**Background**

Binderies feed booklets from a stack into the binding machine by hand, and the work is dull and hard on the wrists. Staff stay in the same space, so a fenced robot does not fit. We need a six-axis collaborative robot arm with a booklet gripper, delivered on its mounting plate. We expect to build 2,000 a year.

**Goals**

- Carry 5 kg, gripper included, at a reach of 922 mm from shoulder axis to tool axis.
- Turn every axis at 180°/s, over at least 280°.
- Return to a taught point within ±0.1 mm.
- Take the top booklet off a stack: up to 20 mm thick and 1 kg, its centre 100 mm in from the gripped edge. Support it for at least 60 mm.
- Show its state by a light visible all round the tool, with two teaching buttons beside it.
- Let a fitter take off any joint on site with hand tools.

**Constraints**

- Mass with plate and gripper: 30 kg at most.
- Riser: top 220 mm square, four M8 threads on a 160 mm square.
- The bare arm must also fit existing stands: four M8 on a 132 mm circle, two 8 mm dowels.
- Tool face: ISO 9409-1-50-4-M6.
- The cell's control box gives 48 V DC, fused at 16 A, a CAN FD bus and two stop lines. Typical draw: 300 W. Opening either stop line must leave the arm holding its load.
- The cell supplies air at 6 bar, with its valves.
- Sealing of the arm: IP54, against paper dust and splashes.
- Moving seams show no screw heads, and their gaps stay under 1 mm.
- Gripper parts that advance on a hand stay below 300 N/cm² on a finger (ISO/TS 15066).
- Full load at full reach occurs only for a short part of each cycle.

# The design

## What the load asks of each axis

The worst static case is the arm held level with 5 kg at 922 mm. I estimate 10.1 kg for the upper arm with two joints, 2.7 kg for the forearm, 1.6 kg for each wrist link and 0.4 kg for the tool end.

- **Shoulder:** 9.81 × (10.1 × 0.21 + 2.7 × 0.65 + 1.6 × 0.82 + 1.6 × 0.92 + 0.4 × 0.92 + 5 × 0.922) = 114 N m.
- **Elbow:** 24 N m from the load and 22 from the links, 46 in all.
- **Wrist 1:** the wrist's own mass asks about 2.5 N m. A 14 N m joint leaves 11.5 / 49 = 0.234 m for the load, so its centre may lie about 110 mm beyond the tool face. That raises the shoulder to about 121 N m.
- **Wrist 2:** the same load asks 49 × 0.21 = 10.3 N m, plus a little for the link.
- **Wrist 3:** about 3 N m from the extended gripper and a booklet.
- **Base:** no gravity load. I estimate 11 kg m² for arm and load at full stretch, and 3 for the rotor seen through the gear, so 140 N m reaches 180°/s in about 0.3 s.

## Layout

**1. Two joint sizes, three of each.** One large size throughout would add about 3 kg at each wrist joint and lift the shoulder torque to about 190 N m. One small size is far too weak. Six different joints would split the volume into lots of 2,000, where two sizes give 6,000 of each part.

**2. Links side by side.** If both links lay in one plane, 280° of elbow travel would bring them within 40° of each other. Tubes of 46 and 38 mm radius would then cut into each other over about the first 115 mm of their length from the elbow axis. I set the upper arm 138 mm to one side and bring the forearm back to the base axis. The plain tubes pass with 138 − 46 − 38 = 54 mm between them, and the elbow turns ±160°. The other axes have 350°.

**3. T-shaped joints.** Each housing has its output at one end, a cap at the other and a side port for the neighbouring link. The offset wrist then uses the same small joint three times. The reach is 425 + 395 + 102 = 922 mm.

## The joint cartridge

**4. Strain wave gear, 100:1, with a crossed-roller output bearing.** At 922 mm, 0.1 mm is 0.37 arcminutes. Ordinary planetary gears have more backlash than that. With the flexspline held and the rigid ring as output, the ratio is 101:1.

| | Large | Small |
|---|---|---|
| Gear size | 25 | 14 |
| Rated / peak torque | 140 / 150 N m | 14 / 28 N m |
| Motor, rated | 2 N m | 0.5 N m |
| Motor torque at joint, 70% efficiency | 141 N m | 35 N m |
| Brake at joint | 202 N m | 40 N m |
| Clear cable bore | 18 mm | 10 mm |

The motors run at 3,100 rpm, which gives 184°/s.

**5. Two absolute encoders per joint.** One ring sits on the rotor shaft. The other sits on the cable tube, which brings the output angle to the rear. One board between them reads both.

**6. Hidden screws.** Flange screws outside the seam would be easy to reach, but the brief rules them out. The screws to the next link lie captive in the output flange, on the same circle as the gear's through-tapped fixing holes. A long key reaches them through those holes. The low heads take a 2.5 or 2 mm key, which passes an M4 or M3 thread. The seam gap is 0.8 mm, with a dust lip behind it.

The weakest large screw ring has eight M4 on a 102 mm circle. When the brake catches the arm with 202 N m, each takes 202 / 0.051 / 8 = 495 N. Friction at 4 kN preload holds about 600 N.

## Structure and processes

**7. Housings, foot, elbow bend and upper tube: A356, gravity die cast.** The housing's hollow is wider than its port mouth, so solid cores could not be drawn. A sand core is broken out instead. The barrel wall is about 3 mm, and in the large housing a 10 mm web carries the cartridge. At 150 N m I estimate up to 55 MPa at the root of a 7 mm web, against a fatigue strength of about 60 MPa. That is too little margin for a casting that holds the arm up beside people; 10 mm brings the bending stress down to 55 × (7/10)² = 27 MPa. But pockets for four screw heads leave 5.7 mm at that root, where the same sum gives 83 MPa, and pockets for two leave 1.7 mm in the small housing. Both webs need thickening there, to be worked out before release. Threads need thick rings, which need risers and chills in the die, as the web does.

**8. Upper tube: 92 mm outside, 85 mm bore.** Bending of 121 N m over a section modulus of 20,700 mm³ gives about 6 MPa in the plain tube. Its flanges are cast on.

**9. Forearm: turned 6061-T6 tube, 76 mm outside, 70 mm bore.** It has no flanges, so it needs no casting. It is bonded and cross-pinned to the elbow. Eight radial M4 hold the wrist's plug, under a silicone sleeve.

**10. Inside the joints.** Motor carriers are die cast A380, because this deep cup repeats 6,000 times a year in each size. Shafts and output flanges are turned 42CrMo4. Bearing plates, encoder mounts and cable tubes are turned 6061-T6. Lids and rims are moulded ASA.

## Supply, stopping and lines

**11. A drive board in every joint.** Only power, bus and stop lines then run from joint to joint, in plugged sections through the hollow shafts. Ties at both ends keep twist off the plugs. One large joint flat out takes 140 × 3.14 / 0.7 = 630 W, or 13 A before the motor's own losses, so the controller must share the 16 A rail.

**12. Brakes follow the stop lines.** Opening either line removes the gate supply and drops all six spring-applied brakes, without firmware.

**13. Gripper lines outside.** Three 4 mm hoses and three 2.8 mm cables would fill 56 of the 79 mm² in a wrist bore, before the bus wires. They are strapped along the links, with free loops at the moving joints.

## Taking one booklet

**14. A blade under it, a jaw on top.** Suction would lift only the top sheet of an unbound block. The 2.5 mm stainless blade has 75 mm of stroke. The jaw opens 22 mm and presses with about 100 N.

**15. A blunt blade driven at low pressure.** A bore of 16 mm at 2 bar pushes 40 N, and about 12 N of moving weight is added when the gripper points down. Blade and jaw have noses 1.5 mm high, which on a 15 mm finger give 52 / 0.225 = 231 N/cm². A 1.2 mm nose would reach 290, close to the limit, and a 1 mm nose about 350, over it. At 6 bar even the level gripper would give 120 / 0.225 = 533, so the cell's valves need a sealed 2 bar regulator for this stroke. Fixed orifices throttle the air both ways.

**Bought:** gears, motors, brakes, encoder rings, bearings, seals, both air cylinders, sensors, sockets and buttons.

## Making

- Machine each housing from its three ends after casting; paint with the seats masked.
- Turn both pilots and the bearing seat of a bearing plate in one chucking.
- Grind all rotor shaft seats in one holding between centres.
- Section or X-ray the first castings at the screw rings and webs.

## Assembly and service

1. Build each cartridge and run it on the bench.
2. Bolt the base cartridge to the foot, slide its housing over it, and bolt the foot to the plate.
3. Add the shoulder joint and upper tube.
4. Build the outer arm separately, then bolt it to the upper tube.
5. Fit the drive boards, plug and tie the harness, whose sections are threaded as the joints are built, test brakes and stop lines, and close the caps.
6. Fit the gripper, strap its lines and calibrate.

To remove a joint, support the arm, take off the cap, unplug the bus and draw one housing screw. Turn the joint with its brake released, and undo the hidden screws through that hole. At the base and elbow, one screw stays out of its reach and needs a second hole.

## Check against the brief

- **5 kg at 922 mm:** met by calculation for the drives, with the load's centre up to 110 mm beyond the tool face and 121 of the shoulder's 140 N m in use; the housings' webs must be thickened to carry it lastingly. There wrist 1 is at its full rating of 14 N m, and only its peak torque is left to gain speed.
- **180°/s and 280°:** met by the bare arm; 184°/s at the motors' speed, 320° at the elbow and 350° elsewhere. The controller must keep links and gripper apart. Lifting the full load at full stretch, the shoulder has only about 30 N m of its peak torque left to gain speed.
- **±0.1 mm:** to be tested.
- **Booklet:** met on size, with 22 mm of opening and 75 mm of stroke. The 1 kg centres 25 mm ahead of the blade's edge and the jaw presses 25 mm behind it, so 10 of its 100 N stop the booklet tipping; pick-up to be tested with paper.
- **Light and buttons:** met; the light ring is unbroken, 13 mm from both buttons, centre to centre.
- **Joint removal:** missed at base and shoulder, where unplugging the bus cuts the supply and the brake needs a separate 48 V source to release, and at any joint whose drive has failed. Both sizes of brake need a hand release that a key can reach with the cap off; its way past the encoder rings and boards has to be worked out. Otherwise to be tested with real keys.
- **30 kg:** met, at an estimated 26.0 kg.
- **Riser, stands and tool face:** met; the plate is 200 mm square. Eight screw heads nick the tool face's 63 mm pilot, over about a quarter of its edge.
- **Supply:** fits the 16 A fuse only with shared power; the 300 W typical draw is to be tested.
- **Stop:** met by calculation for the joints; 202 N m of brake against 121, and 40 against 14. Catching a moving arm, they can load the gears past the table's peaks; the catalogue's limit for rare shocks has to be checked. Missed at the gripper: its slide is vented in a stop, so blade and booklet can run out if they point down, and the jaw holds only while it has air. The slide needs a rod lock that grips without air but can be freed by hand if a finger is caught, and the clamp a spring that closes the jaw instead of opening it. The spring must yield to 6 bar on a 16 mm bore less its 8 mm rod, 0.6 × (201 − 50) = 90 N, so the jaw will press with less than its present 100 N; whether that holds the booklet has to be worked out, and the lock may cost another hose along the arm.
- **IP54:** to be tested.
- **Seams:** met, 0.8 mm.
- **Finger pressure:** met by calculation for the slide's stroke at 2 bar, with 52 / 0.225 = 231 N/cm² when the gripper points down and 40 / 0.225 = 178 when it is level. The cell gives 6 bar, so the buyer must be asked for the regulator. The arm's own push on the blade must stay under 300 × 0.225 = 67 N; how the drives limit it has to be worked out. Whether a blade with a 1.5 mm nose slips under a booklet has to be tested.
- **Duty:** to be tested. The large gear's catalogue life assumes a mean of 87 N m, so frequent moves with full load at full reach shorten it; the real cycle's mean is still to be calculated.

Other weak spots:

- The large drive board may reach 76 °C, close to the 80 °C at which the drive cuts its current back; if tests reach that, the heat plate must grow.
- The outside lines bend hard near the ends of travel and are wear parts; their loops must be checked against the makers' smallest bend radius.

The model below doesn't have the slide's rod lock, the clamp's closing spring, the brakes' hand release or the housings' thicker webs. It can't be released until all four are worked out and drawn.

design.py (build123d, millimetres) builds the pieces and their assembly, and ends with product, the parts list, where each made piece names the folder of its shop programs. Its other words: bodies: what moves as one, the first standing still; joins: how the copies of a body hold; joints: a tree, each at 0 in the pose drawn; couples: gears, screws, belts and cables; order: each copy with the way it comes from, and how far; show: about six seconds of the product at work; stands: false if it is held, hung or bolted down; mounted: what a wall, door or bench holds; yearly: how many are made in a year; spec: the ratings, loads, sizes and flows of such a product; drives: what moves each axis; tools: tool points with their payload; unit: two parts of one bought reducer or screw; harnesses: wires and cables with their ends, holds and runs, cut to length. Part 1 of 3:

FILE: design.py
"""Six-axis collaborative arm, 5 kg at 922 mm, on its mounting plate, with a booklet gripper."""
import math
from collections import namedtuple
from functools import cache
from types import SimpleNamespace

from build123d import *


# ---------------------------------------------------------------- axes and pose
SHOULDER_HEIGHT, UPPER_ARM, FOREARM, TOOL_FACE = 152, 425, 395, 100
POSE = {"base": 0, "shoulder": -71, "elbow": 88, "wrist 1": -126, "wrist 2": 108, "wrist 3": -6}
TRAVEL = {"base": (-175, 175), "shoulder": (-265, 85), "elbow": (-160, 160),
          "wrist 1": (-265, 85), "wrist 2": (-175, 175), "wrist 3": (-175, 175)}
RATIO, SPEED, PAYLOAD = 101, 180, 5  # a 100:1 gear gives 101:1 with its flexspline held

# ---------------------------------------------------------------- fits and standards
PILOT_PLAY, PRESS, BEARING_PRESS, GLUE_GAP, DOWEL_PLAY, CARRIER_PLAY = 0.04, 0.04, 0.01, 0.06, 0.03, 0.07  # on the diameter
HUB_PRESS, CAM_PRESS, GEAR_PLAY, RING_PLAY, PORT_PLAY, BOND_GAP = 0.02, 0.03, 0.01, 0.02, 0.08, 0.2  # on the diameter
LEAD, BREAK = 0.5, 0.3  # lead-in chamfer, broken edge
PITCH = {2: 0.4, 2.5: 0.45, 3: 0.5, 4: 0.7, 5: 0.8, 6: 1, 8: 1.25, 12: 1, 20: 1.5}  # M12 and M20 are fine threads
CLEAR = {2: 2.2, 2.5: 2.8, 3: 3.4, 4: 4.5, 5: 5.5, 6: 6.6, 8: 9}
HEAD = {2: 3.8, 2.5: 4.5, 3: 5.5, 4: 7, 5: 8.5, 6: 10, 8: 13}  # ISO 4762
KEY = {2: 1.5, 2.5: 2, 3: 2.5, 4: 3, 5: 4, 6: 5, 8: 6}
LOW_HEAD = {3: (2, 2), 4: (2.8, 2.5)}  # DIN 7984: height and key; this key passes through a thread of the screw's own size
HEAD_ROOM = 0.5
GROOVE_PLAY, TAP_LEAD = 0.1, 0.8  # a groove's width over its SW or SB snap ring, and a blind thread's depth over its stud

# ---------------------------------------------------------------- the two joint sizes
# A joint's z runs along its axis toward the output, from where the side port's axis crosses; the port looks along +x.
WALL, SEAM_GAP, CAP_HEIGHT, GASKET, GASKET_SHEET, BOARD = 3, 0.8, 5, 1.3, 2, 1.6
CAP_SCREW, CAP_PHASE, CAP_BOSS, CAP_BOSS_LENGTH, CAP_SEAT = 2.5, 45, 8, 10, 3.6
LID_WALL, LID_LEDGE, LID_PLAY, LID_STOP, CAP_HOLE = 2, 1.3, 0.45, 4.8, 3
MARK_AT, MARK_WIDTH, MARK_LENGTH, MARK_DEPTH = 270, 2, 3, 0.6  # the notches on both sides of a seam meet at mid travel
SPRING_GAP, POLES, SLOTS, SPLINES = 2, 16, 18, 12
WEB_ROOT, BRIDGE, REBATE = 1, 1.5, (1.5, 2.5)  # rebate: the wall that it leaves, and its depth
RING_THICK, RING_GAP, RING_RECESS, RING_SCREW = 4, 1.4, 0.8, 2  # encoder rings: 0.4 of air over a 1 mm chip
RING_DISC, RING_HUB, NUT_THICK, NUT_WALL, NUT_PITCH = 1.8, 2, 2, 2, 0.5  # the output's ring, and the nut that clamps it
TUBE_SHOULDER, TUBE_FLAT, TUBE_COLLAR, GROMMET_SKIRT = 0.4, 0.3, 1, 1.5
MOUNT_AT, MOUNT_RIM, MOUNT_WEB, MOUNT_HUB, MOUNT_LIP, MOUNT_PLAY = 315, 2, 1.5, 5, (1, 0.8), 0.2  # lip: height and thickness
HEAT_AT, HEAT_X, HEAT_Y, HEAT_THICK, HEAT_CORNER = 65, (18, 53.5), (-12.5, 9.5), 3, 3.5  # the plate under a large joint's bridge
HEAT_LEDGE, HEAT_SCREWS = (46, 17, 8), [(49.5, -5), (49.5, 5)]  # ledge: inner edge, width and height
HEAT_PAD, HEAT_PAD_END, HEAT_GAP = 1.5, 38, 1.2
MOTOR_LEAD_AT, THERMISTOR_AT, THERMISTOR_HOLE = 160, 110, 3.5  # degrees from the port
PEG, PEG_AHEAD, PIN_PITCH = 1.7, 7.18, 2.5  # Nano-Fit headers

LARGE = SimpleNamespace(
    name="Large", r=58, rear=-61, seam=72, port=66, rim=9, cap_screw_r=53.7, waist=4.5, blend=15,
    count=12, screw=4, bolt_r=51, fixing_phase=26, keepers=(1, 4, 7, 10), dowel=4, dowel_at=90,  # screw rings
    pilot=88, spigot=3, port_flange=15, port_tap=9, flange=7, flange_r=54.5, web=(15.5, 25), chamber_r=55.25,
    gear=25, gear_back=32, gear_front=66.5, gear_r=55, brim=4, race_front=53.5, collar_r=47, plate_step=2,
    ring_d=85, ring_length=12.5, ring_bolt_r=38.5, ring_count=16, flex_d=63, seal=4, seal_bore=28, seal_d=38, inner_seal=(35, 45),
    carrier_d=90, carrier_front=29, back=-17, floor=-7, relief=4.5, lead_r=37, lead_hole=7,
    stator_d=85, shrink=0.09, stator_bore=52, stack=(-1, 21), end_turn=5,
    bearing=(30, 42, 7), front_bearing=30, snap=(1.5, 2.3), grooves=(29, 43.2), lip_d=35.5, plate_hub=48, spring=3, spring_strip=0.6, preload=180,
    shaft_bore=21.6, hub_d=28, brake_press=0.04, flat=1, cam_d=26, cam_flat=0.7, cam_groove=25, spline_d=34, tube_d=20, tube_bore=18, tube_bearing=(20, 27, 4),
    brake_d=68, brake_length=14, brake_screw=3, brake_r=30, encoder_seat=25, encoder_flat=0.5, encoder_d=65, track_r=28.8, pole_pairs=64,
    pillar_r=40, pillar=18, pillar_screw=3, tier=8, tier_stud=8, post=14, mount_hub=15.5, chord=22, reader_r=44, board_r=46, posts=(180, 0),
    headers=[(-14, -10, 180, 2, 3)], notches=(), brake_lead_at=250, encoder_lead_at=290,
    lengths=dict(port=14, ring=12, housing=30, keeper=20, brake=16, board=6, dowel=10), rated=140, peak=150,
    leads=dict(motor=78, thermistor=80, brake=53, encoder=36, tie=32, signal_tie=35, bus=245, post=32, signal_post=55), gauge="AWG16 PTFE", amps=12)
SMALL = SimpleNamespace(
    name="Small", r=40, rear=-48, seam=55, port=47, rim=7.5, cap_screw_r=36.3, waist=3, blend=11,
    count=8, screw=3, bolt_r=32, fixing_phase=18, keepers=(2, 6), dowel=3, dowel_at=100,  # screw rings
    pilot=54, spigot=2.5, port_flange=12, port_tap=6.5, flange=5, flange_r=36.5, web=(17.5, 22), chamber_r=37,
    gear=14, gear_back=27.5, gear_front=51, gear_r=35, brim=3, race_front=41.5, collar_r=29, plate_step=1.5,
    ring_d=50, ring_length=7, ring_bolt_r=22, ring_count=8, flex_d=35.6, seal=3, seal_bore=17, seal_d=25, inner_seal=(22, 28),
    carrier_d=56, carrier_front=25, back=-8, floor=0, relief=0, lead_r=22.2, lead_hole=3.5,
    stator_d=50, shrink=0.06, stator_bore=30, stack=(5, 19), end_turn=3.5,
    bearing=(17, 26, 5), front_bearing=25.5, snap=(1, 1.75), grooves=(16.4, 26.8), lip_d=22, plate_hub=31, spring=2, spring_strip=0.4, preload=70,
    shaft_bore=13.4, hub_d=16.5, brake_press=0.035, flat=0.4, cam_d=16, cam_flat=0.4, cam_groove=15.4, spline_d=21, tube_d=12, tube_bore=10, tube_bearing=(12, 18, 4),
    brake_d=40, brake_length=12, brake_screw=2, brake_r=17, encoder_seat=15.5, encoder_flat=0.3, encoder_d=34.5, track_r=13.5, pole_pairs=32,
    pillar_r=24.5, pillar=16, pillar_screw=2.5, tier=7, tier_stud=8, post=12, mount_hub=10.1, chord=10.5, reader_r=27.8, board_r=31, posts=(180,),
    headers=[(8, -21, 45, 2, 3), (-10.5, 20, 225, 1, 2)], notches=(5,), brake_lead_at=332, encoder_lead_at=295,
    lengths=dict(port=10, ring=8, housing=20, keeper=16, brake=14, board=6, dowel=8), rated=14, peak=28,
    leads=dict(motor=70, brake=53, encoder=36, tie=36, bus=165, post=22, signal_post=58), gauge="AWG22 PTFE", amps=3)
for j in (LARGE, SMALL):
    j.front, j.bore_r = j.seam - SEAM_GAP, j.r - WALL
    j.mate = Plane((j.port, 0, 0), x_dir=(0, 0, 1), z_dir=(-1, 0, 0)).location  # where an output flange lies on the port
    j.plate_d, j.plate_back, j.plate_front = j.stator_d + 3, j.carrier_front - j.plate_step, j.gear_back + j.plate_step
    j.rear_bearing, j.lip, j.rotor_seat = j.floor - j.bearing[2], j.front_bearing + j.bearing[2], j.bearing[0] + 2
    j.shaft_seal, j.tube_seat, j.groove_width = j.lip + j.snap[0] + 3, j.tube_d + 1, j.snap[0] + GROOVE_PLAY
    j.brake_back, j.hub_back, j.reader = j.back - j.brake_length, j.back - 5, j.back - j.pillar - MOUNT_RIM
    j.shaft_back, j.ring_stop = j.reader + RING_GAP + RING_RECESS, j.reader + RING_GAP + RING_THICK
    j.cam_back, j.shaft_front = j.gear_front - j.ring_length - 3, j.gear_front + j.seal - 1.5
    j.cam_front, j.mount_rim, j.board_hole = j.shaft_front - 2.5 * j.snap[0], j.pillar_r - 4, j.tube_d + 2.5
    j.drive, j.tail_bearing, j.nut_seat = j.reader - BOARD - j.tier, j.reader - (BOARD + MOUNT_HUB) / 2, j.reader - BOARD - RING_GAP - RING_RECESS - RING_HUB
    j.nose = j.seam + j.spigot
    j.tube_back, j.tube_front = j.drive - BOARD, j.nose + TUBE_COLLAR + GROMMET_SKIRT
    j.ring_seat, j.brake_seat = j.nose - j.screw - 0.2, j.brake_back + j.brake_screw + 0.2
HEAT_BACK = LARGE.drive + HEAT_GAP
HEAT_SEAT, HEAT_PLACE, MOUNT_PLACE = HEAT_BACK + HEAT_THICK, Rot(0, 0, HEAT_AT), Rot(0, 0, MOUNT_AT)

# ---------------------------------------------------------------- plate, foot and links
PLATE, PLATE_THICK, PLATE_PITCH = 200, 15, 160
FOOT_D, FOOT_BOLT_R, FOOT_SKIRT, FOOT_CONE, FOOT_SEAT, FOOT_POCKET = 149, 66, 8, 66, 18, 15
FOOT_HEIGHT = SHOULDER_HEIGHT - LARGE.seam
FOOT_ROOM, FOOT_ROOF, COVER_D, COVER_THICK, COVER_SCREW_R, COVER_RECESS = (54, 52), 66, 120, 1.5, 57, 3.5
SOCKET_AT, SOCKET_Z, SOCKET_FACE, EARTH_R = 45, 20, 65, 47.5
FOOT_CLOCK, ELBOW_CLOCK = 11, 13  # how far their screw rings are turned
FOOT_MATE = Pos(0, 0, FOOT_HEIGHT) * Rot(0, 0, -90 - FOOT_CLOCK - SOCKET_AT) * Rot(180, 0, 0)
UPPER_D, UPPER_LENGTH = 92, UPPER_ARM - 2 * LARGE.port
UPPER_BORE, UPPER_THROAT = 85, 80
PAD_AT, PAD_LENGTH, PAD_WIDTH, PAD_RISE, PAD_PITCH = 94, 66, 22, 1, 20
BAND_HEIGHT, BAND_CONE, BAND_STRETCH = 13, 10, 1
ELBOW_REACH, FORE_D = 85, 76
ELBOW_WALL, FORE_BORE, FORE_SOCKET, FORE_SPIGOT, FORE_THROAT = 4, 70, 71, 40, 61
WRIST_SPIGOT, WRIST_BORE, WRIST_FLUTE, SPIGOT_LAND, FORE_PIN, FORE_PIN_AT = 14, (52, 46), 8, 4, (4, 6), 12
SLEEVE_LENGTH, SLEEVE_THICK, SLEEVE_STRETCH, FORE_SCREW, FORE_SCREW_AT, FORE_SCREW_R = 15, 1, 0.5, (4, 10), 8, 38.7
FORE_LENGTH, FORE_FLARE = FOREARM - ELBOW_REACH - SMALL.port, 30
FORE_TUBE, WRIST_FLANGE = FORE_LENGTH - 0.3, FORE_LENGTH - SMALL.flange
ELBOW_MATE = Rot(0, 0, ELBOW_CLOCK)
ELBOW_END = Plane((ELBOW_REACH, 0, LARGE.port), x_dir=(0, 0, -1), z_dir=(1, 0, 0)).location
STRAP_WIDTH, BASE_STRAP_WIDTH, STRAP_THICK, STRAP_HEAD, STRAP_TAIL = 4.8, 9, 1.4, 7, 14
UPPER_STRAPS, FORE_STRAPS = (80, 139, 222), (86, 135, 143, 159)

# ---------------------------------------------------------------- tool end, along the last joint's z
TOOL_D, TOOL_COLLAR, LIGHT, TOOL_STEP, BUTTON_Z, BUTTON_FACE = 75, 59.5, (62.5, 68), 93.5, 78, 36
TOOL_FLOOR, TOOL_NOSE, TOOL_ROOM, TOOL_ROOF, TOOL_BORE, WINDOW = 61, 69, 54, 86, 30, 8
TOOL_SCREW_R, TOOL_SCREW_SEAT, TOOL_BOARD_R, TOOL_POST_R, TOOL_SPACER, TOOL_HEADER = 31, 86, 26, 19, 3.5, (10.5, -13, 90, 2, 2)
LIGHT_PLAY, LIGHT_SEAL, LIGHT_SHEET = 0.3, 0.8, 1
ISO_PILOT, ISO_RECESS, ISO_DEPTH, ISO_R = 63, 31.5, 6.5, 25  # ISO 9409-1-50-4-M6
TOOL_MATE, TOOL_BOARD_TOP = Pos(0, 0, SMALL.seam) * Rot(0, 0, 24), TOOL_FLOOR + TOOL_SPACER + BOARD

# ---------------------------------------------------------------- gripper, along the same z; the blade points along +x
ADAPTER_NECK, ADAPTER_BORE, ADAPTER_FOOT, ADAPTER_FLANGE, SLIDE_TOP = 38, 22, 90, 8, 148
ADAPTER_POST, ADAPTER_POST_LENGTH = (-10, 37), 20
SLIDE_X, SLIDE_WIDTH, SLIDE_HEIGHT, SLIDE_STROKE = (-108, 8), 96, 48, 75
SLIDE_SCREWS = [(x, y) for x in (0, -30) for y in (-24, 24)]
SLIDE_RODS = ((-37, 14), (0, 8), (37, 14))  # y and diameter
SLIDE_RECESSES, SLIDE_RIB, SLIDE_END_HOLES = ((-86, -44, 32), (-102, -44, 14)), 14, (-98, 33)  # recesses: from x, to x and width
SLOT_PITCH, SLOT_SIZE, SWITCH_X = 14, (3, 4), (-104, -8)  # slots: depth and height; the switch lies in one on the far side
YOKE_X, YOKE_WIDTH, YOKE_TOP = (10, 20), 92, 157
HEAD_WIDTH, HEAD_THICK, HEAD_STEP, HEAD_END, HEAD_TOP = 72, 8, (48, 58), 100, 142  # stepped up over the jaw
YOKE_SCREWS, BLADE_SCREW_Z, HEAD_POST, HEAD_POST_LENGTH = (-20, 20), 192, (53, 20), 50
BLADE_Z, BLADE_THICK, BLADE_WIDTH, BLADE_END, BLADE_FLANGE, BLADE_BEVEL, FENCE_X, FENCE_Z = 179, 2.5, 102, 105, 198, 15, (85, 150), 217
BLADE_NOSE, BLADE_CORNER, BEAM_HOLE = 1.5, 8, 8  # a blunt nose, as high on the jaw, tumbled round: under 300 N/cm2 on a finger, ISO/TS 15066
FENCE_ROOT, FENCE_GUIDE, FENCE_FLARE = (45, 95), (121, 136), 20  # its fold, its guiding flat, and the angle of its lead-in
CLAMP_X, CLAMP_SIZE, CLAMP_RODS, CLAMP_STROKE = 80, (32, 64, 48), (-12, 12), 22  # for blocks to 20 mm
CLAMP_SCREWS = [(CLAMP_X + x, y) for x in (-10, 10) for y in (-26, 26)]
JAW_SIZE, JAW_PAD, PAD_HOLE, JAW_NOSE, JAW_LIP, JAW_RAMP = (30, 68, 4), 2, 10, 10, 1.5, 30
SENSOR_X, SENSOR_SIZE, SENSOR_PITCH = (36, 76), (16, 11, 38), 9
SLIDE_MID, HEAD_ROOT, JAW_Z = SLIDE_TOP + SLIDE_HEIGHT / 2, YOKE_TOP - HEAD_THICK, BLADE_Z - CLAMP_STROKE - JAW_PAD - JAW_SIZE[2]
SENSOR_Y = -(HEAD_WIDTH + SENSOR_SIZE[1]) / 2

# ---------------------------------------------------------------- features
Bore = namedtuple("Bore", "place d depth tap ream sink", defaults=(0, 0, 0))  # along the +z of its place; tap, ream: how deep; sink: how wide
UP, DOWN, ON_FACE = Location(), Rot(180, 0, 0), (Align.CENTER, Align.CENTER, Align.MIN)


def polar(r, angle, z=0):
    return Pos(r * math.cos(math.radians(angle)), r * math.sin(math.radians(angle)), z)


def ring(r, count, z=0, phase=0, way=UP):
    return [polar(r, phase + 360 * k / count, z) * way for k in range(count)]


def inward(r, angle, z):
    """A place on a round wall, with z pointing at the axis."""
    return Rot(0, 0, angle) * Pos(r, 0, z) * Rot(0, -90, 0)


def plain(places, d, depth, sink=0):
    return [Bore(p, d, depth, sink=sink) for p in places]


def tapped(places, m, length, through=False):
    return [Bore(p, m, length + (4 if through else 2) * PITCH[m], tap=length + 2.2 * PITCH[m] * through) for p in places]


def reamed(places, d, length):
    return [Bore(p, d, length + 0.6, ream=length) for p in places]


def core_size(hole):
    """The drill that goes ahead of a tap or a reamer."""
    return round(hole.d - (PITCH[hole.d] if hole.tap else 0.2 if hole.ream else 0), 2)


def drill(holes):
    """Cuts the holes into the part being built."""
    for size in dict.fromkeys(h[1:] for h in holes):
        hole = Bore(None, *size)
        wide, core = hole.tap or hole.ream, core_size(hole) / 2
        mouth = [(hole.sink / 2, 0), (hole.d / 2, (hole.sink - hole.d) / 2)] if hole.sink else [(hole.d / 2, 0)]
        step = [(hole.d / 2, wide), (core, wide)] if wide else []
        cutter = revolve(half_section([(0, 0), *mouth, *step, (core, hole.depth), (0, hole.depth)]), Axis.Z, mode=Mode.PRIVATE)
        with Locations(*[h.place for h in holes if h[1:] == size]):
            add(cutter, mode=Mode.SUBTRACT)


def chamfered(points):
    """(r, z) corners of a profile; a third number chamfers that corner."""
    out = []
    for k, (r, z, *size) in enumerate(points):
        for other in (points[k - 1], points[(k + 1) % len(points)]) if size else (None,):
            part = size[0] / math.dist((r, z), other[:2]) if size else 0
            out.append((r + (other[0] - r) * part, z + (other[1] - z) * part) if size else (r, z))
    return list(dict.fromkeys(out))


def half_section(points, rounds=()):
    """The sketch to revolve about z; rounds: (r, z, radius) of corners to fillet."""
    with BuildSketch(Plane.XZ) as sketch:
        with BuildLine():
            Polyline(chamfered(points), close=True)
        make_face()
        for r, z, radius in rounds:
            fillet(sketch.vertices().sort_by_distance((r, z))[0], radius)
    return sketch.sketch


def sleeve(r0, r1, z0, z1):
    return [(r0, z0), (r1, z0), (r1, z1), (r0, z1)]


def turned(profile, holes=(), rounds=()):
    with BuildPart() as part:
        revolve(half_section(profile, rounds), Axis.Z)
        drill(holes)
    return part.part


def flatted(d, flat, z):
    """A bore with one flat, which carries torque."""
    with BuildSketch(Plane.XY.offset(z)) as sketch:
        Circle(d / 2)
        with Locations((d - flat, 0)):
            Rectangle(d, d, mode=Mode.SUBTRACT)
    return sketch.sketch


def splined(d, z, play=0):
    """The outline of a brake hub's teeth."""
    with BuildSketch(Plane.XY.offset(z)) as sketch:
        Circle(d / 2 + play)
        with PolarLocations(d / 2, SPLINES):
            Rectangle(1.6 - 2 * play, d / 8 - 2 * play, mode=Mode.SUBTRACT)
    return sketch.sketch


def zero_mark(j, face, angle):
    """A notch in the edge of a seam; the z of the face points into the piece."""
    return plain([face * polar(j.r + MARK_WIDTH / 2 - MARK_DEPTH, angle)], MARK_WIDTH, MARK_LENGTH)


def port_screws(j, z=0, way=UP):
    return ring(j.bolt_r, j.count, z, 180 / j.count, way)


def fixings(j, z, way=UP, keepers=None):
    """The gear's screws: the keepers hold the cartridge together, the others hold it in its housing.
    They stand on the port screws' circle and their holes go through, so a key reaches each port screw as the output brings it under an empty hole."""
    return [p for k, p in enumerate(ring(j.bolt_r, j.count, z, j.fixing_phase, way)) if keepers is None or (k in j.keepers) == keepers]


def port_holes(j, mate, through=0):
    """Screw ring and dowel hole of a face that takes an output flange or a link tube."""
    return (tapped([mate * p for p in port_screws(j)], j.screw, through or j.port_tap, bool(through))
            + reamed([mate * polar(j.bolt_r, j.dowel_at)], j.dowel, through + 1 if through else j.lengths["dowel"] / 2 + 0.5))


def flange_holes(j, mate):
    """The same ring in the flange that is screwed on."""
    return (plain([mate * p for p in port_screws(j, way=DOWN)], CLEAR[j.screw], j.flange + 1)
            + reamed([mate * polar(j.bolt_r, j.dowel_at) * DOWN], j.dowel + DOWEL_PLAY, j.flange + 1))


# ---------------------------------------------------------------- housings and caps
def port_neck(j):
    """The side port: a slightly waisted neck that flares into the barrel in a saddle."""
    def rib(angle):
        c, s = math.cos(angle), math.sin(angle)
        neck = lambda x: Vector(x, 0, 0) + Vector(0, s, c) * (j.r - j.waist * (1 - x / j.port))
        x = j.r
        for _ in range(30):
            x = math.sqrt(j.r ** 2 - neck(x).Y ** 2)
        corner = neck(x)
        crotch = min(j.port - j.r - 1, (j.front if c > 0 else -j.rear) - j.r)
        width = crotch + (j.blend - crotch) * s * s
        normal = Vector(corner.X, corner.Y, 0).normalized()
        outward = Vector(-j.waist / j.port, s, c)
        foot = corner + (outward - normal * outward.dot(normal)).normalized() * width
        sunk = lambda p, by: Vector(p.X, p.Y, 0).normalized() * (j.r - by) + Vector(0, 0, p.Z)
        start, foot = neck(x + width), sunk(foot, 0.5)
        return [neck(j.port + 5), start, (start + corner * 2 + foot) / 4, foot, Vector(-1, 0.8 * foot.Y, 0.8 * foot.Z)]

    ribs = [rib(math.tau * k / 48) for k in range(48)]
    wires = [Wire([Edge.make_spline(list(points), periodic=True, parameters=list(range(len(ribs) + 1)))]) for points in zip(*ribs)]
    cone, flare, root = (Shell.make_loft(some).face() for some in (wires[:2], wires[1:4], wires[3:]))
    return Solid(Shell([Face(wires[0]), cone, flare, root, Face(wires[-1])])).fix()


def housing_skin(j, stock=0):
    with BuildPart() as part:
        with Locations(Pos(0, 0, j.rear - stock) * Rot(0, 0, 180)):
            Cylinder(j.r, j.front - j.rear + 2 * stock, align=ON_FACE)
        add(port_neck(j))
        split(bisect_by=Plane.YZ.offset(j.port + stock), keep=Keep.BOTTOM)
    return part.part


def housing_room(j, stock=0):
    """The hollow as the core leaves it: barrel, port, the web that carries the cartridge and four bosses for the cap."""
    web_back, web_front, throat = j.web[0] - LEAD, j.web[1] + stock, j.pilot / 2 - 1
    seat, chamber, neck_r = j.carrier_d / 2 - stock, j.chamber_r - stock, j.bore_r - j.waist + 0.5
    with BuildPart() as part:
        revolve(half_section(sleeve(0, j.bore_r, j.rear - 5, web_back), rounds=[(j.bore_r, web_back, 1.5)]), Axis.Z)
        with Locations(j.mate):
            add(turned([(0, -5), (throat, -5), (throat, j.port_flange), (neck_r, j.port_flange, 2), (neck_r, j.port - 5), (0, j.port - 5)]))
        # the gear chamber's wall runs on across the port, so that the web is carried all round
        revolve(half_section(sleeve(0, j.r + BRIDGE, web_back, j.front)), Axis.Z, mode=Mode.SUBTRACT)
        revolve(half_section([(0, web_back), (seat, web_back), (seat, web_front), (chamber, web_front), (chamber, j.front + 5), (0, j.front + 5)],
                             rounds=[(chamber, web_front, WEB_ROOT)]), Axis.Z)
        with BuildSketch(Plane.XY.offset(j.rear - 5)):
            with PolarLocations(j.r - j.rim - 0.5 + CAP_BOSS, 4, CAP_PHASE):
                SlotCenterToCenter(CAP_BOSS, CAP_BOSS)
        extrude(amount=CAP_BOSS_LENGTH + 5, mode=Mode.SUBTRACT)
        if j is LARGE:  # the ledge that takes the bridge's heat
            with Locations(HEAT_PLACE * Pos(HEAT_LEDGE[0], 0, HEAT_SEAT - stock)):
                Box(j.r - HEAT_LEDGE[0], HEAT_LEDGE[1], HEAT_LEDGE[2] + stock, align=(Align.MIN, Align.CENTER, Align.MIN), mode=Mode.SUBTRACT)
    return part.part


def pilot_bore(d, depth):
    return turned([(0, 0), (d / 2 + LEAD, 0), (d / 2, LEAD), (d / 2, depth), (0, depth)])


def heat_screws(z, way=UP):
    return [HEAT_PLACE * Pos(x, y, z) * way for x, y in HEAT_SCREWS]


def housing_holes(j):
    return (plain(fixings(j, j.web[1], DOWN, False), CLEAR[j.screw], j.web[1] - j.web[0] + 1)
            + tapped(ring(j.cap_screw_r, 4, j.rear, CAP_PHASE), CAP_SCREW, 7) + port_holes(j, j.mate)
            + (tapped(heat_screws(HEAT_SEAT), 3, HEAT_LEDGE[2], True) if j is LARGE else []))


def housing_seats(j):
    """Spot faces for the housing screws, and blind pockets for the keepers' heads."""
    head = HEAD[j.screw] + HEAD_ROOM
    return plain(fixings(j, j.web[0] - 2, UP, False), head, 2) + plain(fixings(j, j.web[1] + WEB_ROOT, DOWN, True), head, WEB_ROOT + j.screw + 0.3)


def housing_marks(j):
    return zero_mark(j, Pos(0, 0, j.front) * DOWN, -MARK_AT) + zero_mark(j, j.mate, MARK_AT + 180)


def housing(j):
    skin, room, pilot = housing_skin(j), housing_room(j), pilot_bore(j.pilot, j.spigot + 1)
    seat, mouth = pilot_bore(j.carrier_d, j.web[1] - j.web[0] + 1), pilot_bore(2 * (j.r - REBATE[0]), REBATE[1])
    with BuildPart() as part:
        add(skin)
        add(room, mode=Mode.SUBTRACT)
        for place, cutter in ((j.mate, pilot), (Pos(0, 0, j.web[1]) * DOWN, seat), (Pos(0, 0, j.front) * DOWN, mouth)):
            with Locations(place):
                add(cutter, mode=Mode.SUBTRACT)
        drill(housing_holes(j) + housing_seats(j) + housing_marks(j))
    return part.part


def rim(j):
    inner, ledge, hole, head = j.r - j.rim, GASKET + LID_LEDGE, CAP_HOLE / 2, CAP_SCREW + 0.1
    pocket = turned([(0, 0), (hole - 0.05, 0), (hole, CAP_SEAT), (head, CAP_SEAT), (head + 0.05, CAP_HEIGHT), (0, CAP_HEIGHT)])
    with BuildPart() as part:
        revolve(half_section([(inner, ledge), (j.r, ledge), (j.r - 0.1, CAP_HEIGHT), (inner + 0.05, CAP_HEIGHT)], rounds=[(j.r, CAP_HEIGHT, 0.8)]), Axis.Z)
        with PolarLocations(j.cap_screw_r, 4, CAP_PHASE):
            add(pocket, mode=Mode.SUBTRACT)
    return part.part


def lid(j):
    """Its ledge covers the whole gasket, and four stops under the screws set the squeeze."""
    r, ledge, under = j.r - j.rim - LID_PLAY, GASKET + LID_LEDGE, CAP_HEIGHT - LID_WALL
    with BuildPart() as part:
        revolve(half_section([(0, under), (r - 2.2, under), (r - 1.2, GASKET), (j.r - 0.1, GASKET), (j.r - 0.15, ledge),
                              (r, ledge), (r - 0.05, CAP_HEIGHT, BREAK), (0, CAP_HEIGHT)], rounds=[(r - 2.2, under, 1), (r, ledge, 0.4)]), Axis.Z)
        with PolarLocations(j.cap_screw_r, 4, CAP_PHASE):
            Cone(LID_STOP / 2 - 0.05, LID_STOP / 2, GASKET, align=ON_FACE)
            Cylinder(CAP_HOLE / 2, ledge, align=ON_FACE, mode=Mode.SUBTRACT)
    return part.part


def gasket(j):
    with BuildPart() as part:  # closed-cell foam, drawn free: the lid squeezes it by a third
        with BuildSketch():
            Circle(j.r - 0.2)
            Circle(j.r - j.rim - 1, mode=Mode.SUBTRACT)
            with PolarLocations(j.cap_screw_r, 4, CAP_PHASE):
                Circle(LID_STOP / 2, mode=Mode.SUBTRACT)
        extrude(amount=GASKET_SHEET)
    return part.part


# ---------------------------------------------------------------- made pieces of a joint's cartridge
def carrier_profile(j):
    r, seat = (j.carrier_d - CARRIER_PLAY) / 2, j.bearing[1] / 2
    stator, spring = (j.stator_d - j.shrink) / 2, j.rear_bearing - SPRING_GAP
    room = j.lead_r + j.lead_hole / 2 + 0.3
    return [(seat - j.spring, j.back), (r - 0.2, j.back, LEAD), (r - 0.2, j.web[0] - 2), (r, j.web[0] - 1), (r, j.web[1]), (j.gear_r, j.web[1], WEB_ROOT), (j.gear_r, j.carrier_front),
            (j.plate_d / 2, j.carrier_front, BREAK), (j.plate_d / 2, j.plate_back - 0.3), (stator, j.plate_back - 0.3, LEAD), (stator, j.stack[0]),
            (room, j.stack[0]), (room, j.floor), (seat, j.floor, LEAD), (seat, spring), (seat - j.spring, spring)]


def carrier_relief(j):
    """A ring cast into a thick floor, to keep the walls even."""
    r0, r1, z = j.bearing[1] / 2 + 3, j.lead_r + j.lead_hole / 2 - 0.5, j.floor - j.relief
    return [turned([(r0 + 0.3, z), (r1 - 0.3, z), (r1, j.floor + 0.5), (r0, j.floor + 0.5)], rounds=[(r0, z, 1.5), (r1, z, 1.5)])] if j.relief else []


def gear_holes(j, z, depth):
    return plain(fixings(j, z, DOWN), CLEAR[j.screw], depth)


def carrier_holes(j):
    wall, leads = j.floor - j.back, [(MOTOR_LEAD_AT, j.lead_hole), *([(THERMISTOR_AT, THERMISTOR_HOLE)] if j is LARGE else [])]
    return (gear_holes(j, j.carrier_front, j.carrier_front - j.web[1] + 0.5)
            + tapped(ring(j.brake_r, 3, j.back, 60), j.brake_screw, wall, True) + tapped(ring(j.pillar_r, 4, j.back), j.pillar_screw, 2 * j.pillar_screw + TAP_LEAD)
            + [h for angle, d in leads for h in plain([polar(j.lead_r, angle, j.back)], d, wall + 0.5, sink=d + 1)])


def carrier(j):
    reliefs = carrier_relief(j)
    with BuildPart() as part:
        revolve(half_section(carrier_profile(j)), Axis.Z)
        for relief in reliefs:
            add(relief, mode=Mode.SUBTRACT)
        drill(carrier_holes(j))
    return part.part


def bearing_plate_profile(j):
    """Its flange is clamped between carrier and gear; one pilot is pressed into the carrier, the other centres the gear."""
    rear, front, seat, hub, end = (j.plate_d + HUB_PRESS) / 2, (j.plate_d - GEAR_PLAY) / 2, j.bearing[1] / 2, j.plate_hub / 2, j.shaft_seal + j.seal
    return [(seat, j.plate_back, BREAK), (rear, j.plate_back, BREAK), (rear, j.carrier_front), (j.gear_r, j.carrier_front), (j.gear_r, j.gear_back), (front, j.gear_back),
            (front, j.plate_front, BREAK), (hub, j.plate_front), (hub, end, LEAD), (j.seal_d / 2, end, BREAK), (j.seal_d / 2, j.shaft_seal),
            (j.lip_d / 2, j.shaft_seal), (j.lip_d / 2, j.lip), (seat, j.lip)]


def bearing_plate_holes(j):
    return gear_holes(j, j.gear_back, j.gear_back - j.carrier_front + 0.5)


def bearing_plate(j):
    with BuildPart() as part:
        revolve(half_section(bearing_plate_profile(j)), Axis.Z)
        revolve(half_section(sleeve(0, j.grooves[1] / 2, j.front_bearing - j.groove_width, j.front_bearing)), Axis.Z, mode=Mode.SUBTRACT)
        drill(bearing_plate_holes(j))
    return part.part


def shaft_seats(j):
    """Diameter, from and to of the encoder ring's seat and shoulder, the seats of brake hub, rear bearing and rotor, the collar, and the seats of front bearing, seal and wave generator."""
    journal = j.bearing[0] + BEARING_PRESS
    hub = j.hub_d + j.brake_press  # s6 in the brake hub's H7 bore: this fit alone holds the hub endwise
    sizes = (j.encoder_seat - RING_PLAY, j.hub_d - 0.1, hub, journal, j.rotor_seat - GLUE_GAP, j.rotor_seat + 2, journal, j.seal_bore - 0.1, j.cam_d + CAM_PRESS)
    ends = (j.shaft_back, j.ring_stop, j.hub_back - 1, j.rear_bearing + 0.3, j.floor, j.stack[1], j.front_bearing, j.shaft_seal - 0.4, j.cam_back, j.shaft_front)
    return list(zip(sizes, ends, ends[1:]))


def shaft_profile(j, stock=0):
    """Each seat has its lead-in at the end that looks away from the collar; a low step is a cone."""
    corners, seats = [], shaft_seats(j)
    sizes = [j.shaft_bore, *(d for d, _, _ in seats), j.shaft_bore]
    for (d, z0, z1), before, after in zip(seats, sizes, sizes[2:]):
        r, step = d / 2 + stock, (d - min(before, after)) / 2
        back, front = ((r, z0 + LEAD), (r, z1 - LEAD)) if step < BREAK else ((r, z, 0.2 if step > LEAD else 0.1) for z in (z0, z1))
        corners += [back, (r, z1)] if z1 <= j.stack[1] else [(r, z0), front]
    return [(j.shaft_bore / 2, j.shaft_back), *corners, (j.shaft_bore / 2, j.shaft_front)]


def shaft_flats(j):
    """Height over the axis, from and to of the flats for the brake hub, the encoder ring and the wave generator."""
    return [(j.hub_d / 2 - j.flat, j.shaft_back, j.rear_bearing), (j.encoder_seat / 2 - j.encoder_flat - RING_PLAY, j.shaft_back - 5, j.ring_stop),
            (j.cam_d / 2 - j.cam_flat, j.cam_back, j.shaft_front)]


def shaft_grooves(j):
    """Seat, floor and place of the snap rings ahead of the front bearing and of the wave generator."""
    return [(j.bearing[0], j.grooves[0], j.lip), (j.cam_d, j.cam_groove, j.cam_front)]


def shaft(j):
    with BuildPart() as part:
        revolve(half_section(shaft_profile(j)), Axis.Z)
        for _, d, z in shaft_grooves(j):
            revolve(half_section(sleeve(d / 2, j.rotor_seat, z, z + j.groove_width)), Axis.Z, mode=Mode.SUBTRACT)
        for height, z0, z1 in shaft_flats(j):
            with Locations((height + j.hub_d / 2, 0, z0)):
                Box(j.hub_d, j.hub_d, z1 - z0, align=ON_FACE, mode=Mode.SUBTRACT)
    return part.part


def output_flange_profile(j):
    back, pilot, tube, seal = j.seam - j.flange, (j.pilot - PORT_PLAY) / 2, j.tube_seat / 2, j.inner_seal[1] / 2
    return [(seal, j.gear_front, BREAK), (j.ring_d / 2, j.gear_front), (j.ring_d / 2, back, BREAK), (j.flange_r, back, BREAK), (j.flange_r, j.seam), (pilot, j.seam),
            (pilot, j.nose, LEAD), (tube, j.nose, BREAK), (tube, j.gear_front + j.seal), (seal, j.gear_front + j.seal)]


def output_flange_holes(j):
    return flange_holes(j, Pos(0, 0, j.seam)) + plain(ring(j.ring_bolt_r, j.ring_count, j.nose, 0, DOWN), CLEAR[j.screw], j.nose - j.gear_front + 0.5)


def output_flange_seats(j):
    return plain(ring(j.ring_bolt_r, j.ring_count, j.nose, 0, DOWN), HEAD[j.screw] + HEAD_ROOM, j.nose - j.ring_seat)


def cable_tube_profile(j):
    """The nut clamps the output's encoder ring and the bearing's inner ring against the shoulder of the shank."""
    bore, end, shank, seat = j.tube_bore / 2, (j.tube_d - RING_PLAY) / 2, j.tube_d / 2 + TUBE_SHOULDER, (j.tube_seat + PRESS) / 2
    shoulder, flange, collar, top = j.tail_bearing + j.tube_bearing[2], j.gear_front + j.seal, j.tube_seat / 2 + 1, j.nose + TUBE_COLLAR
    return [(bore, j.tube_back), (end, j.tube_back, BREAK), (end, shoulder), (shank, shoulder), (shank, flange - 1), (seat, flange),
            (seat, j.nose), (collar, j.nose), (collar, top), (end, top), (end, j.tube_front, BREAK), (bore, j.tube_front)]


def tube_flat(j):
    """Its height over the axis, and its end."""
    return j.tube_d / 2 - TUBE_FLAT - RING_PLAY, j.tail_bearing + 0.2


def tube_thread(j):
    """Its length: it runs out under the ring's hub."""
    return j.nut_seat + 2 * NUT_PITCH - j.tube_back


def cable_tube(j):
    height, end = tube_flat(j)
    with BuildPart() as part:
        revolve(half_section(cable_tube_profile(j)), Axis.Z)
        with Locations((height + j.tube_d / 2, 0, j.tube_back)):
            Box(j.tube_d, j.tube_d, end - j.tube_back, align=ON_FACE, mode=Mode.SUBTRACT)
    return part.part


def mount_profile(j):
    """The hub seats the tube's bearing. That is the output's floating bearing, so its outer ring stands a little off the lip."""
    seat, back, rim_face, front = j.tube_bearing[1] / 2, j.reader - BOARD, j.reader + MOUNT_RIM, j.tail_bearing + MOUNT_HUB
    return [(seat, j.tail_bearing, 0.2), (j.mount_hub, j.tail_bearing, 0.2), (j.mount_hub, back), (j.reader_r, back), (j.reader_r, rim_face), (j.mount_rim, rim_face),
            (j.mount_rim, back + MOUNT_WEB), (j.mount_hub, back + MOUNT_WEB), (j.mount_hub, front),
            (seat - MOUNT_LIP[0], front), (seat - MOUNT_LIP[0], front - MOUNT_LIP[1]), (seat, front - MOUNT_LIP[1])]


def mount_screws(j, z=0):
    return ring(j.pillar_r, 4, z, -MOUNT_AT)


def mount_holes(j):
    return plain(mount_screws(j, j.reader - BOARD), CLEAR[j.pillar_screw], BOARD + MOUNT_RIM + 0.5)


def encoder_mount(j):
    """The bearing centres it before the pillars are tightened. A step along a chord opens the web, and seats the reading board on the rim."""
    with BuildPart() as part:
        revolve(half_section(mount_profile(j)), Axis.Z)
        with Locations((j.chord - MOUNT_PLAY + j.reader_r, 0, j.reader - BOARD)):
            Box(2 * j.reader_r, 2 * j.reader_r, BOARD, align=ON_FACE, mode=Mode.SUBTRACT)
        drill(mount_holes(j))
    return part.part


def reader_screws(j):
    return [p for p in mount_screws(j) if p.position.X > j.chord]


def reading_board(j):
    with BuildPart() as part:
        with BuildSketch():
            Circle(j.reader_r)
            split(bisect_by=Plane.YZ.offset(j.chord))
            with Locations(*reader_screws(j)):
                Circle((j.pillar_screw + 0.2) / 2, mode=Mode.SUBTRACT)
        extrude(amount=BOARD)
    return part.part


def header_pegs(x, y, angle, rows, pins):
    """The two locating pegs of a Nano-Fit header, from the place of its pin 1, the way that it looks, its rows and the pins in each."""
    return [(Pos(x, y) * Rot(0, 0, angle) * Pos(PEG_AHEAD + (rows - 1) * PIN_PITCH, -side)).position for side in (0, (pins - 1) * PIN_PITCH)]


def board_notches(j):
    """x, y and radius of each notch by which a housing screw comes out past the drive board."""
    return [(p.position.X, -p.position.Y, HEAD[j.screw] / 2 + HEAD_ROOM) for k, p in enumerate(fixings(j, 0)) if k in j.notches]


def drive_board(j):
    with BuildPart() as part:
        with BuildSketch():
            Circle(j.board_r)
            Circle(j.board_hole / 2, mode=Mode.SUBTRACT)
            with PolarLocations(j.pillar_r, 4):
                Circle((j.pillar_screw + 0.2) / 2, mode=Mode.SUBTRACT)
            for header in j.headers:
                with Locations(*header_pegs(*header)):
                    Circle(PEG / 2, mode=Mode.SUBTRACT)
            for x, y, radius in board_notches(j):
                with Locations((x, y)):
                    Circle(radius, mode=Mode.SUBTRACT)
        extrude(amount=BOARD)
    return part.part


def heat_outline(end, z):
    with BuildSketch(Plane.XY.offset(z)) as sketch:
        with Locations((HEAT_X[0], HEAT_Y[0])):
            RectangleRounded(end - HEAT_X[0], HEAT_Y[1] - HEAT_Y[0], HEAT_CORNER, align=Align.MIN)
    return sketch.sketch


def make_large_heat_plate():
    """It leads the heat from the vias under the bridge to the housing's ledge."""
    with BuildPart() as part:
        extrude(heat_outline(HEAT_X[1], HEAT_BACK), HEAT_THICK)
        drill(plain([Pos(x, y, HEAT_BACK) for x, y in HEAT_SCREWS], CLEAR[3], HEAT_THICK))
    return part.part


def make_large_heat_pad():
    with BuildPart() as part:  # drawn free: the board squeezes it by a fifth
        extrude(heat_outline(HEAT_PAD_END, HEAT_BACK), -HEAT_PAD)
    return part.part


def make_large_housing(): return housing(LARGE)
def make_small_housing(): return housing(SMALL)
def make_large_rim(): return rim(LARGE)
def make_small_rim(): return rim(SMALL)
def make_large_lid(): return lid(LARGE)
def make_small_lid(): return lid(SMALL)
def make_large_gasket(): return gasket(LARGE)
def make_small_gasket(): return gasket(SMALL)
def make_large_motor_carrier(): return carrier(LARGE)
def make_small_motor_carrier(): return carrier(SMALL)
def make_large_bearing_plate(): return bearing_plate(LARGE)
def make_small_bearing_plate(): return bearing_plate(SMALL)
def make_large_rotor_shaft(): return shaft(LARGE)
def make_small_rotor_shaft(): return shaft(SMALL)
def make_large_output_flange(): return turned(output_flange_profile(LARGE), output_flange_holes(LARGE) + output_flange_seats(LARGE))
def make_small_output_flange(): return turned(output_flange_profile(SMALL), output_flange_holes(SMALL) + output_flange_seats(SMALL))
def make_large_cable_tube(): return cable_tube(LARGE)
def make_small_cable_tube(): return cable_tube(SMALL)
def make_large_encoder_mount(): return encoder_mount(LARGE)
def make_small_encoder_mount(): return encoder_mount(SMALL)
def make_large_reading_board(): return reading_board(LARGE)
def make_small_reading_board(): return reading_board(SMALL)
def make_large_drive_board(): return drive_board(LARGE)
def make_small_drive_board(): return drive_board(SMALL)


# ---------------------------------------------------------------- bought units of a joint
def flexspline(j):
    """The hat: a thin tube and diaphragm on a bolting rim."""
    r, skin = j.flex_d / 2, j.plate_front + j.plate_step / 2
    with BuildPart() as part:
        revolve(half_section(sleeve(j.plate_d / 2, j.gear_r, j.gear_back, j.gear_back + j.brim)), Axis.Z)
        revolve(half_section([(r - 0.5, skin), (j.plate_d / 2 - 2, skin), (j.plate_d / 2 - 2, j.plate_front), (j.plate_d / 2, j.plate_front),
                              (j.plate_d / 2, j.gear_back + j.brim), (j.plate_d / 2 - 2, j.gear_back + j.brim), (j.plate_d / 2 - 2, skin + 0.5),
                              (r, skin + 0.5), (r, j.gear_front - 1), (r - 0.5, j.gear_front - 1)]), Axis.Z)
        drill(gear_holes(j, j.gear_back + j.brim, j.brim))
    return part.part


def raceway(j):
    """Radius, ends, middle and half width of the crossed rollers' track."""
    z0, z1 = j.gear_back + j.brim, j.gear_front - j.ring_length
    return j.ring_d / 2 - 1, z0, z1, (z0 + j.race_front) / 2, j.seal - 0.5


def outer_race(j):
    """The full round ring of a hat-type unit, with the collar of its seal."""
    r, z0, z1, mid, vee = raceway(j)
    return turned([(r + 0.1, z0), (j.gear_r, z0), (j.gear_r, j.race_front, BREAK), (j.collar_r, j.race_front), (j.collar_r, z1 + j.seal, BREAK), (j.collar_r - 1.5, z1 + j.seal),
                   (j.collar_r - 1.5, z1 - 0.3), (r + 0.1, z1 - 0.3), (r + 0.1, mid + vee), (r + 0.1 + vee, mid), (r + 0.1, mid - vee)],
                  plain(fixings(j, z0), j.screw, j.race_front - z0))


def rigid_ring(j):
    """Circular spline, inner race and rollers."""
    r, z0, z1, mid, vee = raceway(j)
    teeth, out = j.flex_d / 2 + 0.05, (j.ring_d - PILOT_PLAY) / 2
    return turned([(teeth + 1, z0 + 0.5), (r, z0 + 0.5), (r, mid - vee), (r + vee, mid), (r, mid + vee), (r, z1), (out, z1), (out, j.gear_front, BREAK),
                   (teeth, j.gear_front), (teeth, z1), (teeth + 1, z1)], plain(ring(j.ring_bolt_r, j.ring_count, j.gear_front, 0, DOWN), j.screw, j.ring_length - 1))


def wave_generator(j):
    """Its hardened front hub runs in the inner seal, and is recessed for the snap ring that holds it against the shaft's shoulder."""
    r, z0, z1, nose, end = j.flex_d / 2 - 0.55, j.cam_back + 3.5, j.gear_front - 1.2, j.inner_seal[0] / 2, j.gear_front + j.seal - 1
    with BuildPart() as part:
        revolve(half_section([(0, j.cam_back), (j.cam_d / 2 + 3, j.cam_back), (j.cam_d / 2 + 3, z0), (r, z0, BREAK), (r, z1, BREAK),
                              (r - 1, z1), (r - 1, z1 - 1), (0.8 * r, z1 - 1), (0.8 * r, z1), (nose, z1), (nose, end, LEAD), (0, end)]), Axis.Z)
        extrude(flatted(j.cam_d, j.cam_flat, j.cam_back), end - j.cam_back, mode=Mode.SUBTRACT)
        drill(plain([Pos(0, 0, j.cam_front)], j.cam_d + 2 * j.snap[1] + 0.3, end - j.cam_front))
    return part.part

def lip_seal(bore, outside, z, width):
    r0, r1 = bore / 2 - 0.1, outside / 2 + 0.05
    return turned([(r0 + 1, z), (r1, z), (r1, z + width), (r1 - 0.8, z + width), (r1 - 0.8, z + 0.8),
                   (r0 + 1.4, z + 0.8), (r0 + 0.9, z + width - 0.3), (r0, z + width - 0.3), (r0, z + width - 1)])


def tooth_sizes(j):
    """Width of a stator tooth, and the radii between which its coil lies."""
    return round(0.075 * j.stator_bore, 1), j.stator_bore / 2 + 1.5, j.stator_d / 2 - 0.04 * j.stator_d


def stator(j):
    width, _, yoke = tooth_sizes(j)
    with BuildPart() as part:
        with BuildSketch(Plane.XY.offset(j.stack[0])):
            Circle(j.stator_d / 2)
            Circle(yoke, mode=Mode.SUBTRACT)
            with PolarLocations(j.stator_bore / 2, SLOTS):
                Rectangle(yoke - j.stator_bore / 2 + 0.5, width, align=(Align.MIN, Align.CENTER))
        extrude(amount=j.stack[1] - j.stack[0])
    return part.part


def winding(j):
    width, r0, yoke = tooth_sizes(j)
    mid, length, z0 = sum(j.stack) / 2, j.stack[1] - j.stack[0], j.stack[0] - j.end_turn
    with BuildPart() as coil:
        with BuildSketch(Plane.YZ.offset(r0)):
            with Locations((0, mid)):
                RectangleRounded(2.2 * width, length + 2 * j.end_turn - 1, 0.6 * width)
                Rectangle(width, length, mode=Mode.SUBTRACT)
        extrude(amount=yoke - r0 - 0.5)
    with BuildPart() as part:
        revolve(half_section(sleeve(yoke - 4, j.lead_r + j.lead_hole / 2, z0, z0 + 1.2)), Axis.Z)
        with PolarLocations(0, SLOTS):
            add(coil.part)
    return part.part


def rotor(j):
    r = j.stator_bore / 2 - 0.5
    with BuildPart() as part:
        with BuildSketch(Plane.XY.offset(j.stack[0])):
            Circle(r)
            with PolarLocations(r, POLES):
                Rectangle(4, 1, mode=Mode.SUBTRACT)
            Circle(j.rotor_seat / 2, mode=Mode.SUBTRACT)
        extrude(amount=j.stack[1] - j.stack[0])
    return part.part


def bearing_rings(bore, outside, width, corner=BREAK):
    split_r, r = bore / 2 + 0.16 * (outside - bore), outside / 2
    land = r - 0.16 * (outside - bore)
    balls = [(split_r, 0.25 * width), (land, 0.5 * width), (split_r, 0.75 * width)]
    return (turned([(bore / 2, 0, corner), (split_r, 0), *balls, (split_r, width), (bore / 2, width, corner)]),
            turned([(split_r + 0.05, BREAK), (land, BREAK), (land, 0), (r, 0, corner), (r, width, corner), (land, width), (land, width - BREAK),
                    (split_r + 0.05, width - BREAK), *((x + 0.05, z) for x, z in reversed(balls))]))


def wave_spring(j):
    """Four waves, drawn 0.2 into the ring that they preload."""
    outside, inside, rise = j.bearing[1] / 2 - 0.3, j.bearing[1] / 2 - j.spring, (SPRING_GAP + 0.2 - j.spring_strip) / 2
    wave = lambda r, z: Edge.make_spline([polar(r, a, z + rise * math.cos(math.radians(4 * a))).position for a in range(0, 360, 15)], periodic=True, parameters=list(range(25)))
    under = j.rear_bearing - SPRING_GAP + rise
    edges = [wave(r, z) for r, z in sleeve(inside, outside, under, under + j.spring_strip)]
    with BuildPart() as part:
        add(Solid(Shell([Face.make_surface_from_curves(a, b) for a, b in zip(edges, edges[1:] + edges)])).fix())
    return part.part


def snap_ring(j, r0, z):
    """An open ring without lugs."""
    thick, width = j.snap
    with BuildPart() as part:
        revolve(half_section(sleeve(r0, r0 + width, z, z + thick)), Axis.Z, 340)
    return part.part


def brake_body(j):
    """Friction plate, armature and coil pot on three sleeves, drawn released."""
    r0, r1 = j.spline_d / 2 + 0.5, j.brake_d / 2
    with BuildPart() as part:
        for z0, z1 in ((j.back - 1.5, j.back), (j.back - 5.5, j.back - 4), (j.brake_back, j.back - 5.7)):
            revolve(half_section(sleeve(r0, r1, z0, z1)), Axis.Z)
        with Locations(*ring(j.brake_r, 3, j.brake_back, 60)):
            Cylinder(j.brake_screw / 2 + 0.9, j.brake_length, align=ON_FACE)
        places = ring(j.brake_r, 3, j.brake_back, 60)
        drill(plain(places, CLEAR[j.brake_screw], j.brake_length) + plain(places, HEAD[j.brake_screw] + HEAD_ROOM, j.brake_seat - j.brake_back))
    return part.part


def brake_hub(j):
    with BuildPart() as part:
        extrude(splined(j.spline_d, j.hub_back), j.rear_bearing - j.hub_back)
        extrude(flatted(j.hub_d, j.flat, j.hub_back), j.rear_bearing - j.hub_back, mode=Mode.SUBTRACT)
    return part.part


def brake_disc(j):
    """It slides on the hub's teeth, so that armature and friction plate pinch it between them."""
    z, thick = j.back - 3.9, 2.3
    with BuildPart() as part:
        with Locations((0, 0, z)):
            Cylinder(j.brake_r - j.brake_screw / 2 - 1.5, thick, align=ON_FACE)
        extrude(splined(j.spline_d, z, 0.04), thick, mode=Mode.SUBTRACT)
    return part.part


def ring_screw(j, below=0):
    """Where the set screw of the motor's encoder ring meets the flat, with z pointing outward."""
    return inward(j.encoder_seat / 2 - j.encoder_flat - below, 0, (RING_RECESS + RING_THICK) / 2) * DOWN


def ring_face(j):
    """Two magnetic tracks, one pole pair apart, lie at z = 0; inside them the hub stands back from the mount."""
    return [(j.mount_hub + 0.5, RING_RECESS), (j.mount_hub + 0.5, 0), (j.encoder_d / 2, 0)]


def motor_ring(j):
    """It lies against the shaft's shoulder and is keyed by the flat, on which its set screw bears."""
    with BuildPart() as part:
        revolve(half_section([(0, RING_RECESS), *ring_face(j), (j.encoder_d / 2, RING_THICK), (0, RING_THICK)]), Axis.Z)
        extrude(flatted(j.encoder_seat, j.encoder_flat, 0), RING_THICK, mode=Mode.SUBTRACT)
        drill(plain([ring_screw(j, 0.5)], RING_SCREW, j.encoder_d / 2))
    return part.part


def output_ring(j):
    """It is keyed by the tube's flat, and its collar lies on the bearing's inner ring alone."""
    collar, stop, boss, back = j.tube_d / 2 + 0.9, (MOUNT_HUB - BOARD) / 2 - RING_GAP, j.mount_hub + 1.8, RING_RECESS + RING_HUB
    with BuildPart() as part:
        revolve(half_section([(0, stop), (collar, stop), (collar, RING_RECESS), *ring_face(j), (j.encoder_d / 2, RING_DISC), (boss, RING_DISC), (boss, back), (0, back)]), Axis.Z)
        extrude(flatted(j.tube_d, TUBE_FLAT, 0), back, mode=Mode.SUBTRACT)
    return part.part


def ring_nut(j):
    r = j.tube_d / 2 + NUT_WALL
    with BuildPart() as part:
        with BuildSketch():
            Circle(r)
            Circle(j.tube_d / 2, mode=Mode.SUBTRACT)
            with PolarLocations(r, 4, 45):
                Rectangle(1.6, 2, mode=Mode.SUBTRACT)
        extrude(amount=NUT_THICK)
    return part.part


def grommet(j):
    """It is stretched over the tube's end, and leaves the whole bore clear for the plugs."""
    bore, grip, outside = j.tube_bore / 2, j.tube_d / 2 - 0.2, j.tube_d / 2 + 0.5
    return turned([(bore, 0), (grip, 0), (grip, -GROMMET_SKIRT), (outside, -GROMMET_SKIRT), (outside, 1), (bore, 1)], rounds=[(bore, 1, 0.8)])


def seam_ring(j):
    """A band, drawn as it sits stretched on the output flange; its thin lip trails in the housing's rebate, drawn 0.15 into it."""
    r, tip, z = j.flange_r, j.r - REBATE[0] + 0.15, j.front - REBATE[1] + 0.3
    return turned([(r - 0.1, z), (r + 0.7, z), (tip, z + 1.2), (tip - 0.2, z + 1.4), (r + 0.7, z + 0.4), (r + 0.7, j.seam), (r - 0.1, j.seam)])


def pillar_thread(m, length):
    return min(length - 1.5, 2.5 * m)


@cache
def pillar(m, length, stud):
    with BuildPart() as part:
        with BuildSketch():
            RegularPolygon(round(1.6 * m) / 2, 6, major_radius=False, rotation=30)
        extrude(amount=-length)
        Cylinder(m / 2, stud, align=ON_FACE)
        drill(plain([Pos(0, 0, -length)], m, pillar_thread(m, length)))
    return part.part


# ---------------------------------------------------------------- plate, foot and links
def plate_holes():
    corners = ring(PLATE_PITCH / math.sqrt(2), 4, PLATE_THICK, 45, DOWN)
    return (plain(corners, CLEAR[8], PLATE_THICK + 0.5, sink=18) + tapped(ring(FOOT_BOLT_R, 4, PLATE_THICK, 0, DOWN), 8, PLATE_THICK, True)
            + reamed(ring(FOOT_BOLT_R, 2, PLATE_THICK, SOCKET_AT + 90, DOWN), 8, 10.5))


def make_mounting_plate():
    with BuildPart() as part:
        Box(PLATE, PLATE, PLATE_THICK, align=ON_FACE)
        fillet(part.edges().filter_by(Axis.Z), 3)
        drill(plate_holes())
    return part.part


def foot_profile():
    r, pilot = FOOT_D / 2, LARGE.pilot / 2
    return [(FOOT_ROOM[0], COVER_RECESS), (COVER_D / 2 + 0.5, COVER_RECESS), (COVER_D / 2 + 0.5, 0), (r, 0, LEAD), (r, FOOT_SKIRT), (LARGE.r, FOOT_CONE),
            (LARGE.r, FOOT_HEIGHT), (pilot, FOOT_HEIGHT, LEAD), (pilot, FOOT_ROOF), (FOOT_ROOM[1], FOOT_ROOF)]


def foot_holes():
    return (port_holes(LARGE, FOOT_MATE) + plain(ring(FOOT_BOLT_R, 4, 0, 45), CLEAR[8], FOOT_SEAT + 0.5) + reamed(ring(FOOT_BOLT_R, 2, 0, 90), 8 + DOWEL_PLAY, 11)
            + tapped(ring(COVER_SCREW_R, 4, COVER_RECESS, 22), 3, 6) + tapped([polar(EARTH_R, angle, FOOT_HEIGHT) * DOWN for angle in (0, 90)], 3, FOOT_HEIGHT - FOOT_ROOF, True)
            + tapped([inward(SOCKET_FACE, 0, SOCKET_Z)], 20, 13, True))


def foot_seats():
    return plain(ring(FOOT_BOLT_R, 4, FOOT_CONE, 45, DOWN), FOOT_POCKET, FOOT_CONE - FOOT_SEAT) + plain([inward(FOOT_D / 2 + 1, 0, SOCKET_Z)], 27, FOOT_D / 2 + 1 - SOCKET_FACE)


def foot_mark():
    return zero_mark(LARGE, FOOT_MATE, MARK_AT - FOOT_CLOCK)


def make_foot():
    return turned(foot_profile(), foot_holes() + foot_seats() + foot_mark())


def make_foot_cover():
    with BuildPart() as part:
        with BuildSketch():
            Circle(COVER_D / 2)
            with PolarLocations(COVER_SCREW_R, 4, 22):
                Circle(CLEAR[3] / 2, mode=Mode.SUBTRACT)
        extrude(amount=COVER_THICK)
    return part.part


UPPER_ENDS = (DOWN, Pos(0, 0, UPPER_LENGTH))


def both_ends(half):
    return half + [(r, UPPER_LENGTH - z, *rest) for r, z, *rest in reversed(half)]


def upper_outside():
    pilot, flange = (LARGE.pilot - PORT_PLAY) / 2, LARGE.bore_r
    return both_ends([(pilot, -LARGE.spigot, LEAD), (pilot, 0), (flange, 0), (flange, LARGE.flange), (UPPER_D / 2, LARGE.flange)])


def upper_inside():
    return both_ends([(UPPER_THROAT / 2, -LARGE.spigot), (UPPER_THROAT / 2, LARGE.flange), (UPPER_BORE / 2, LARGE.flange + 12)])[::-1]
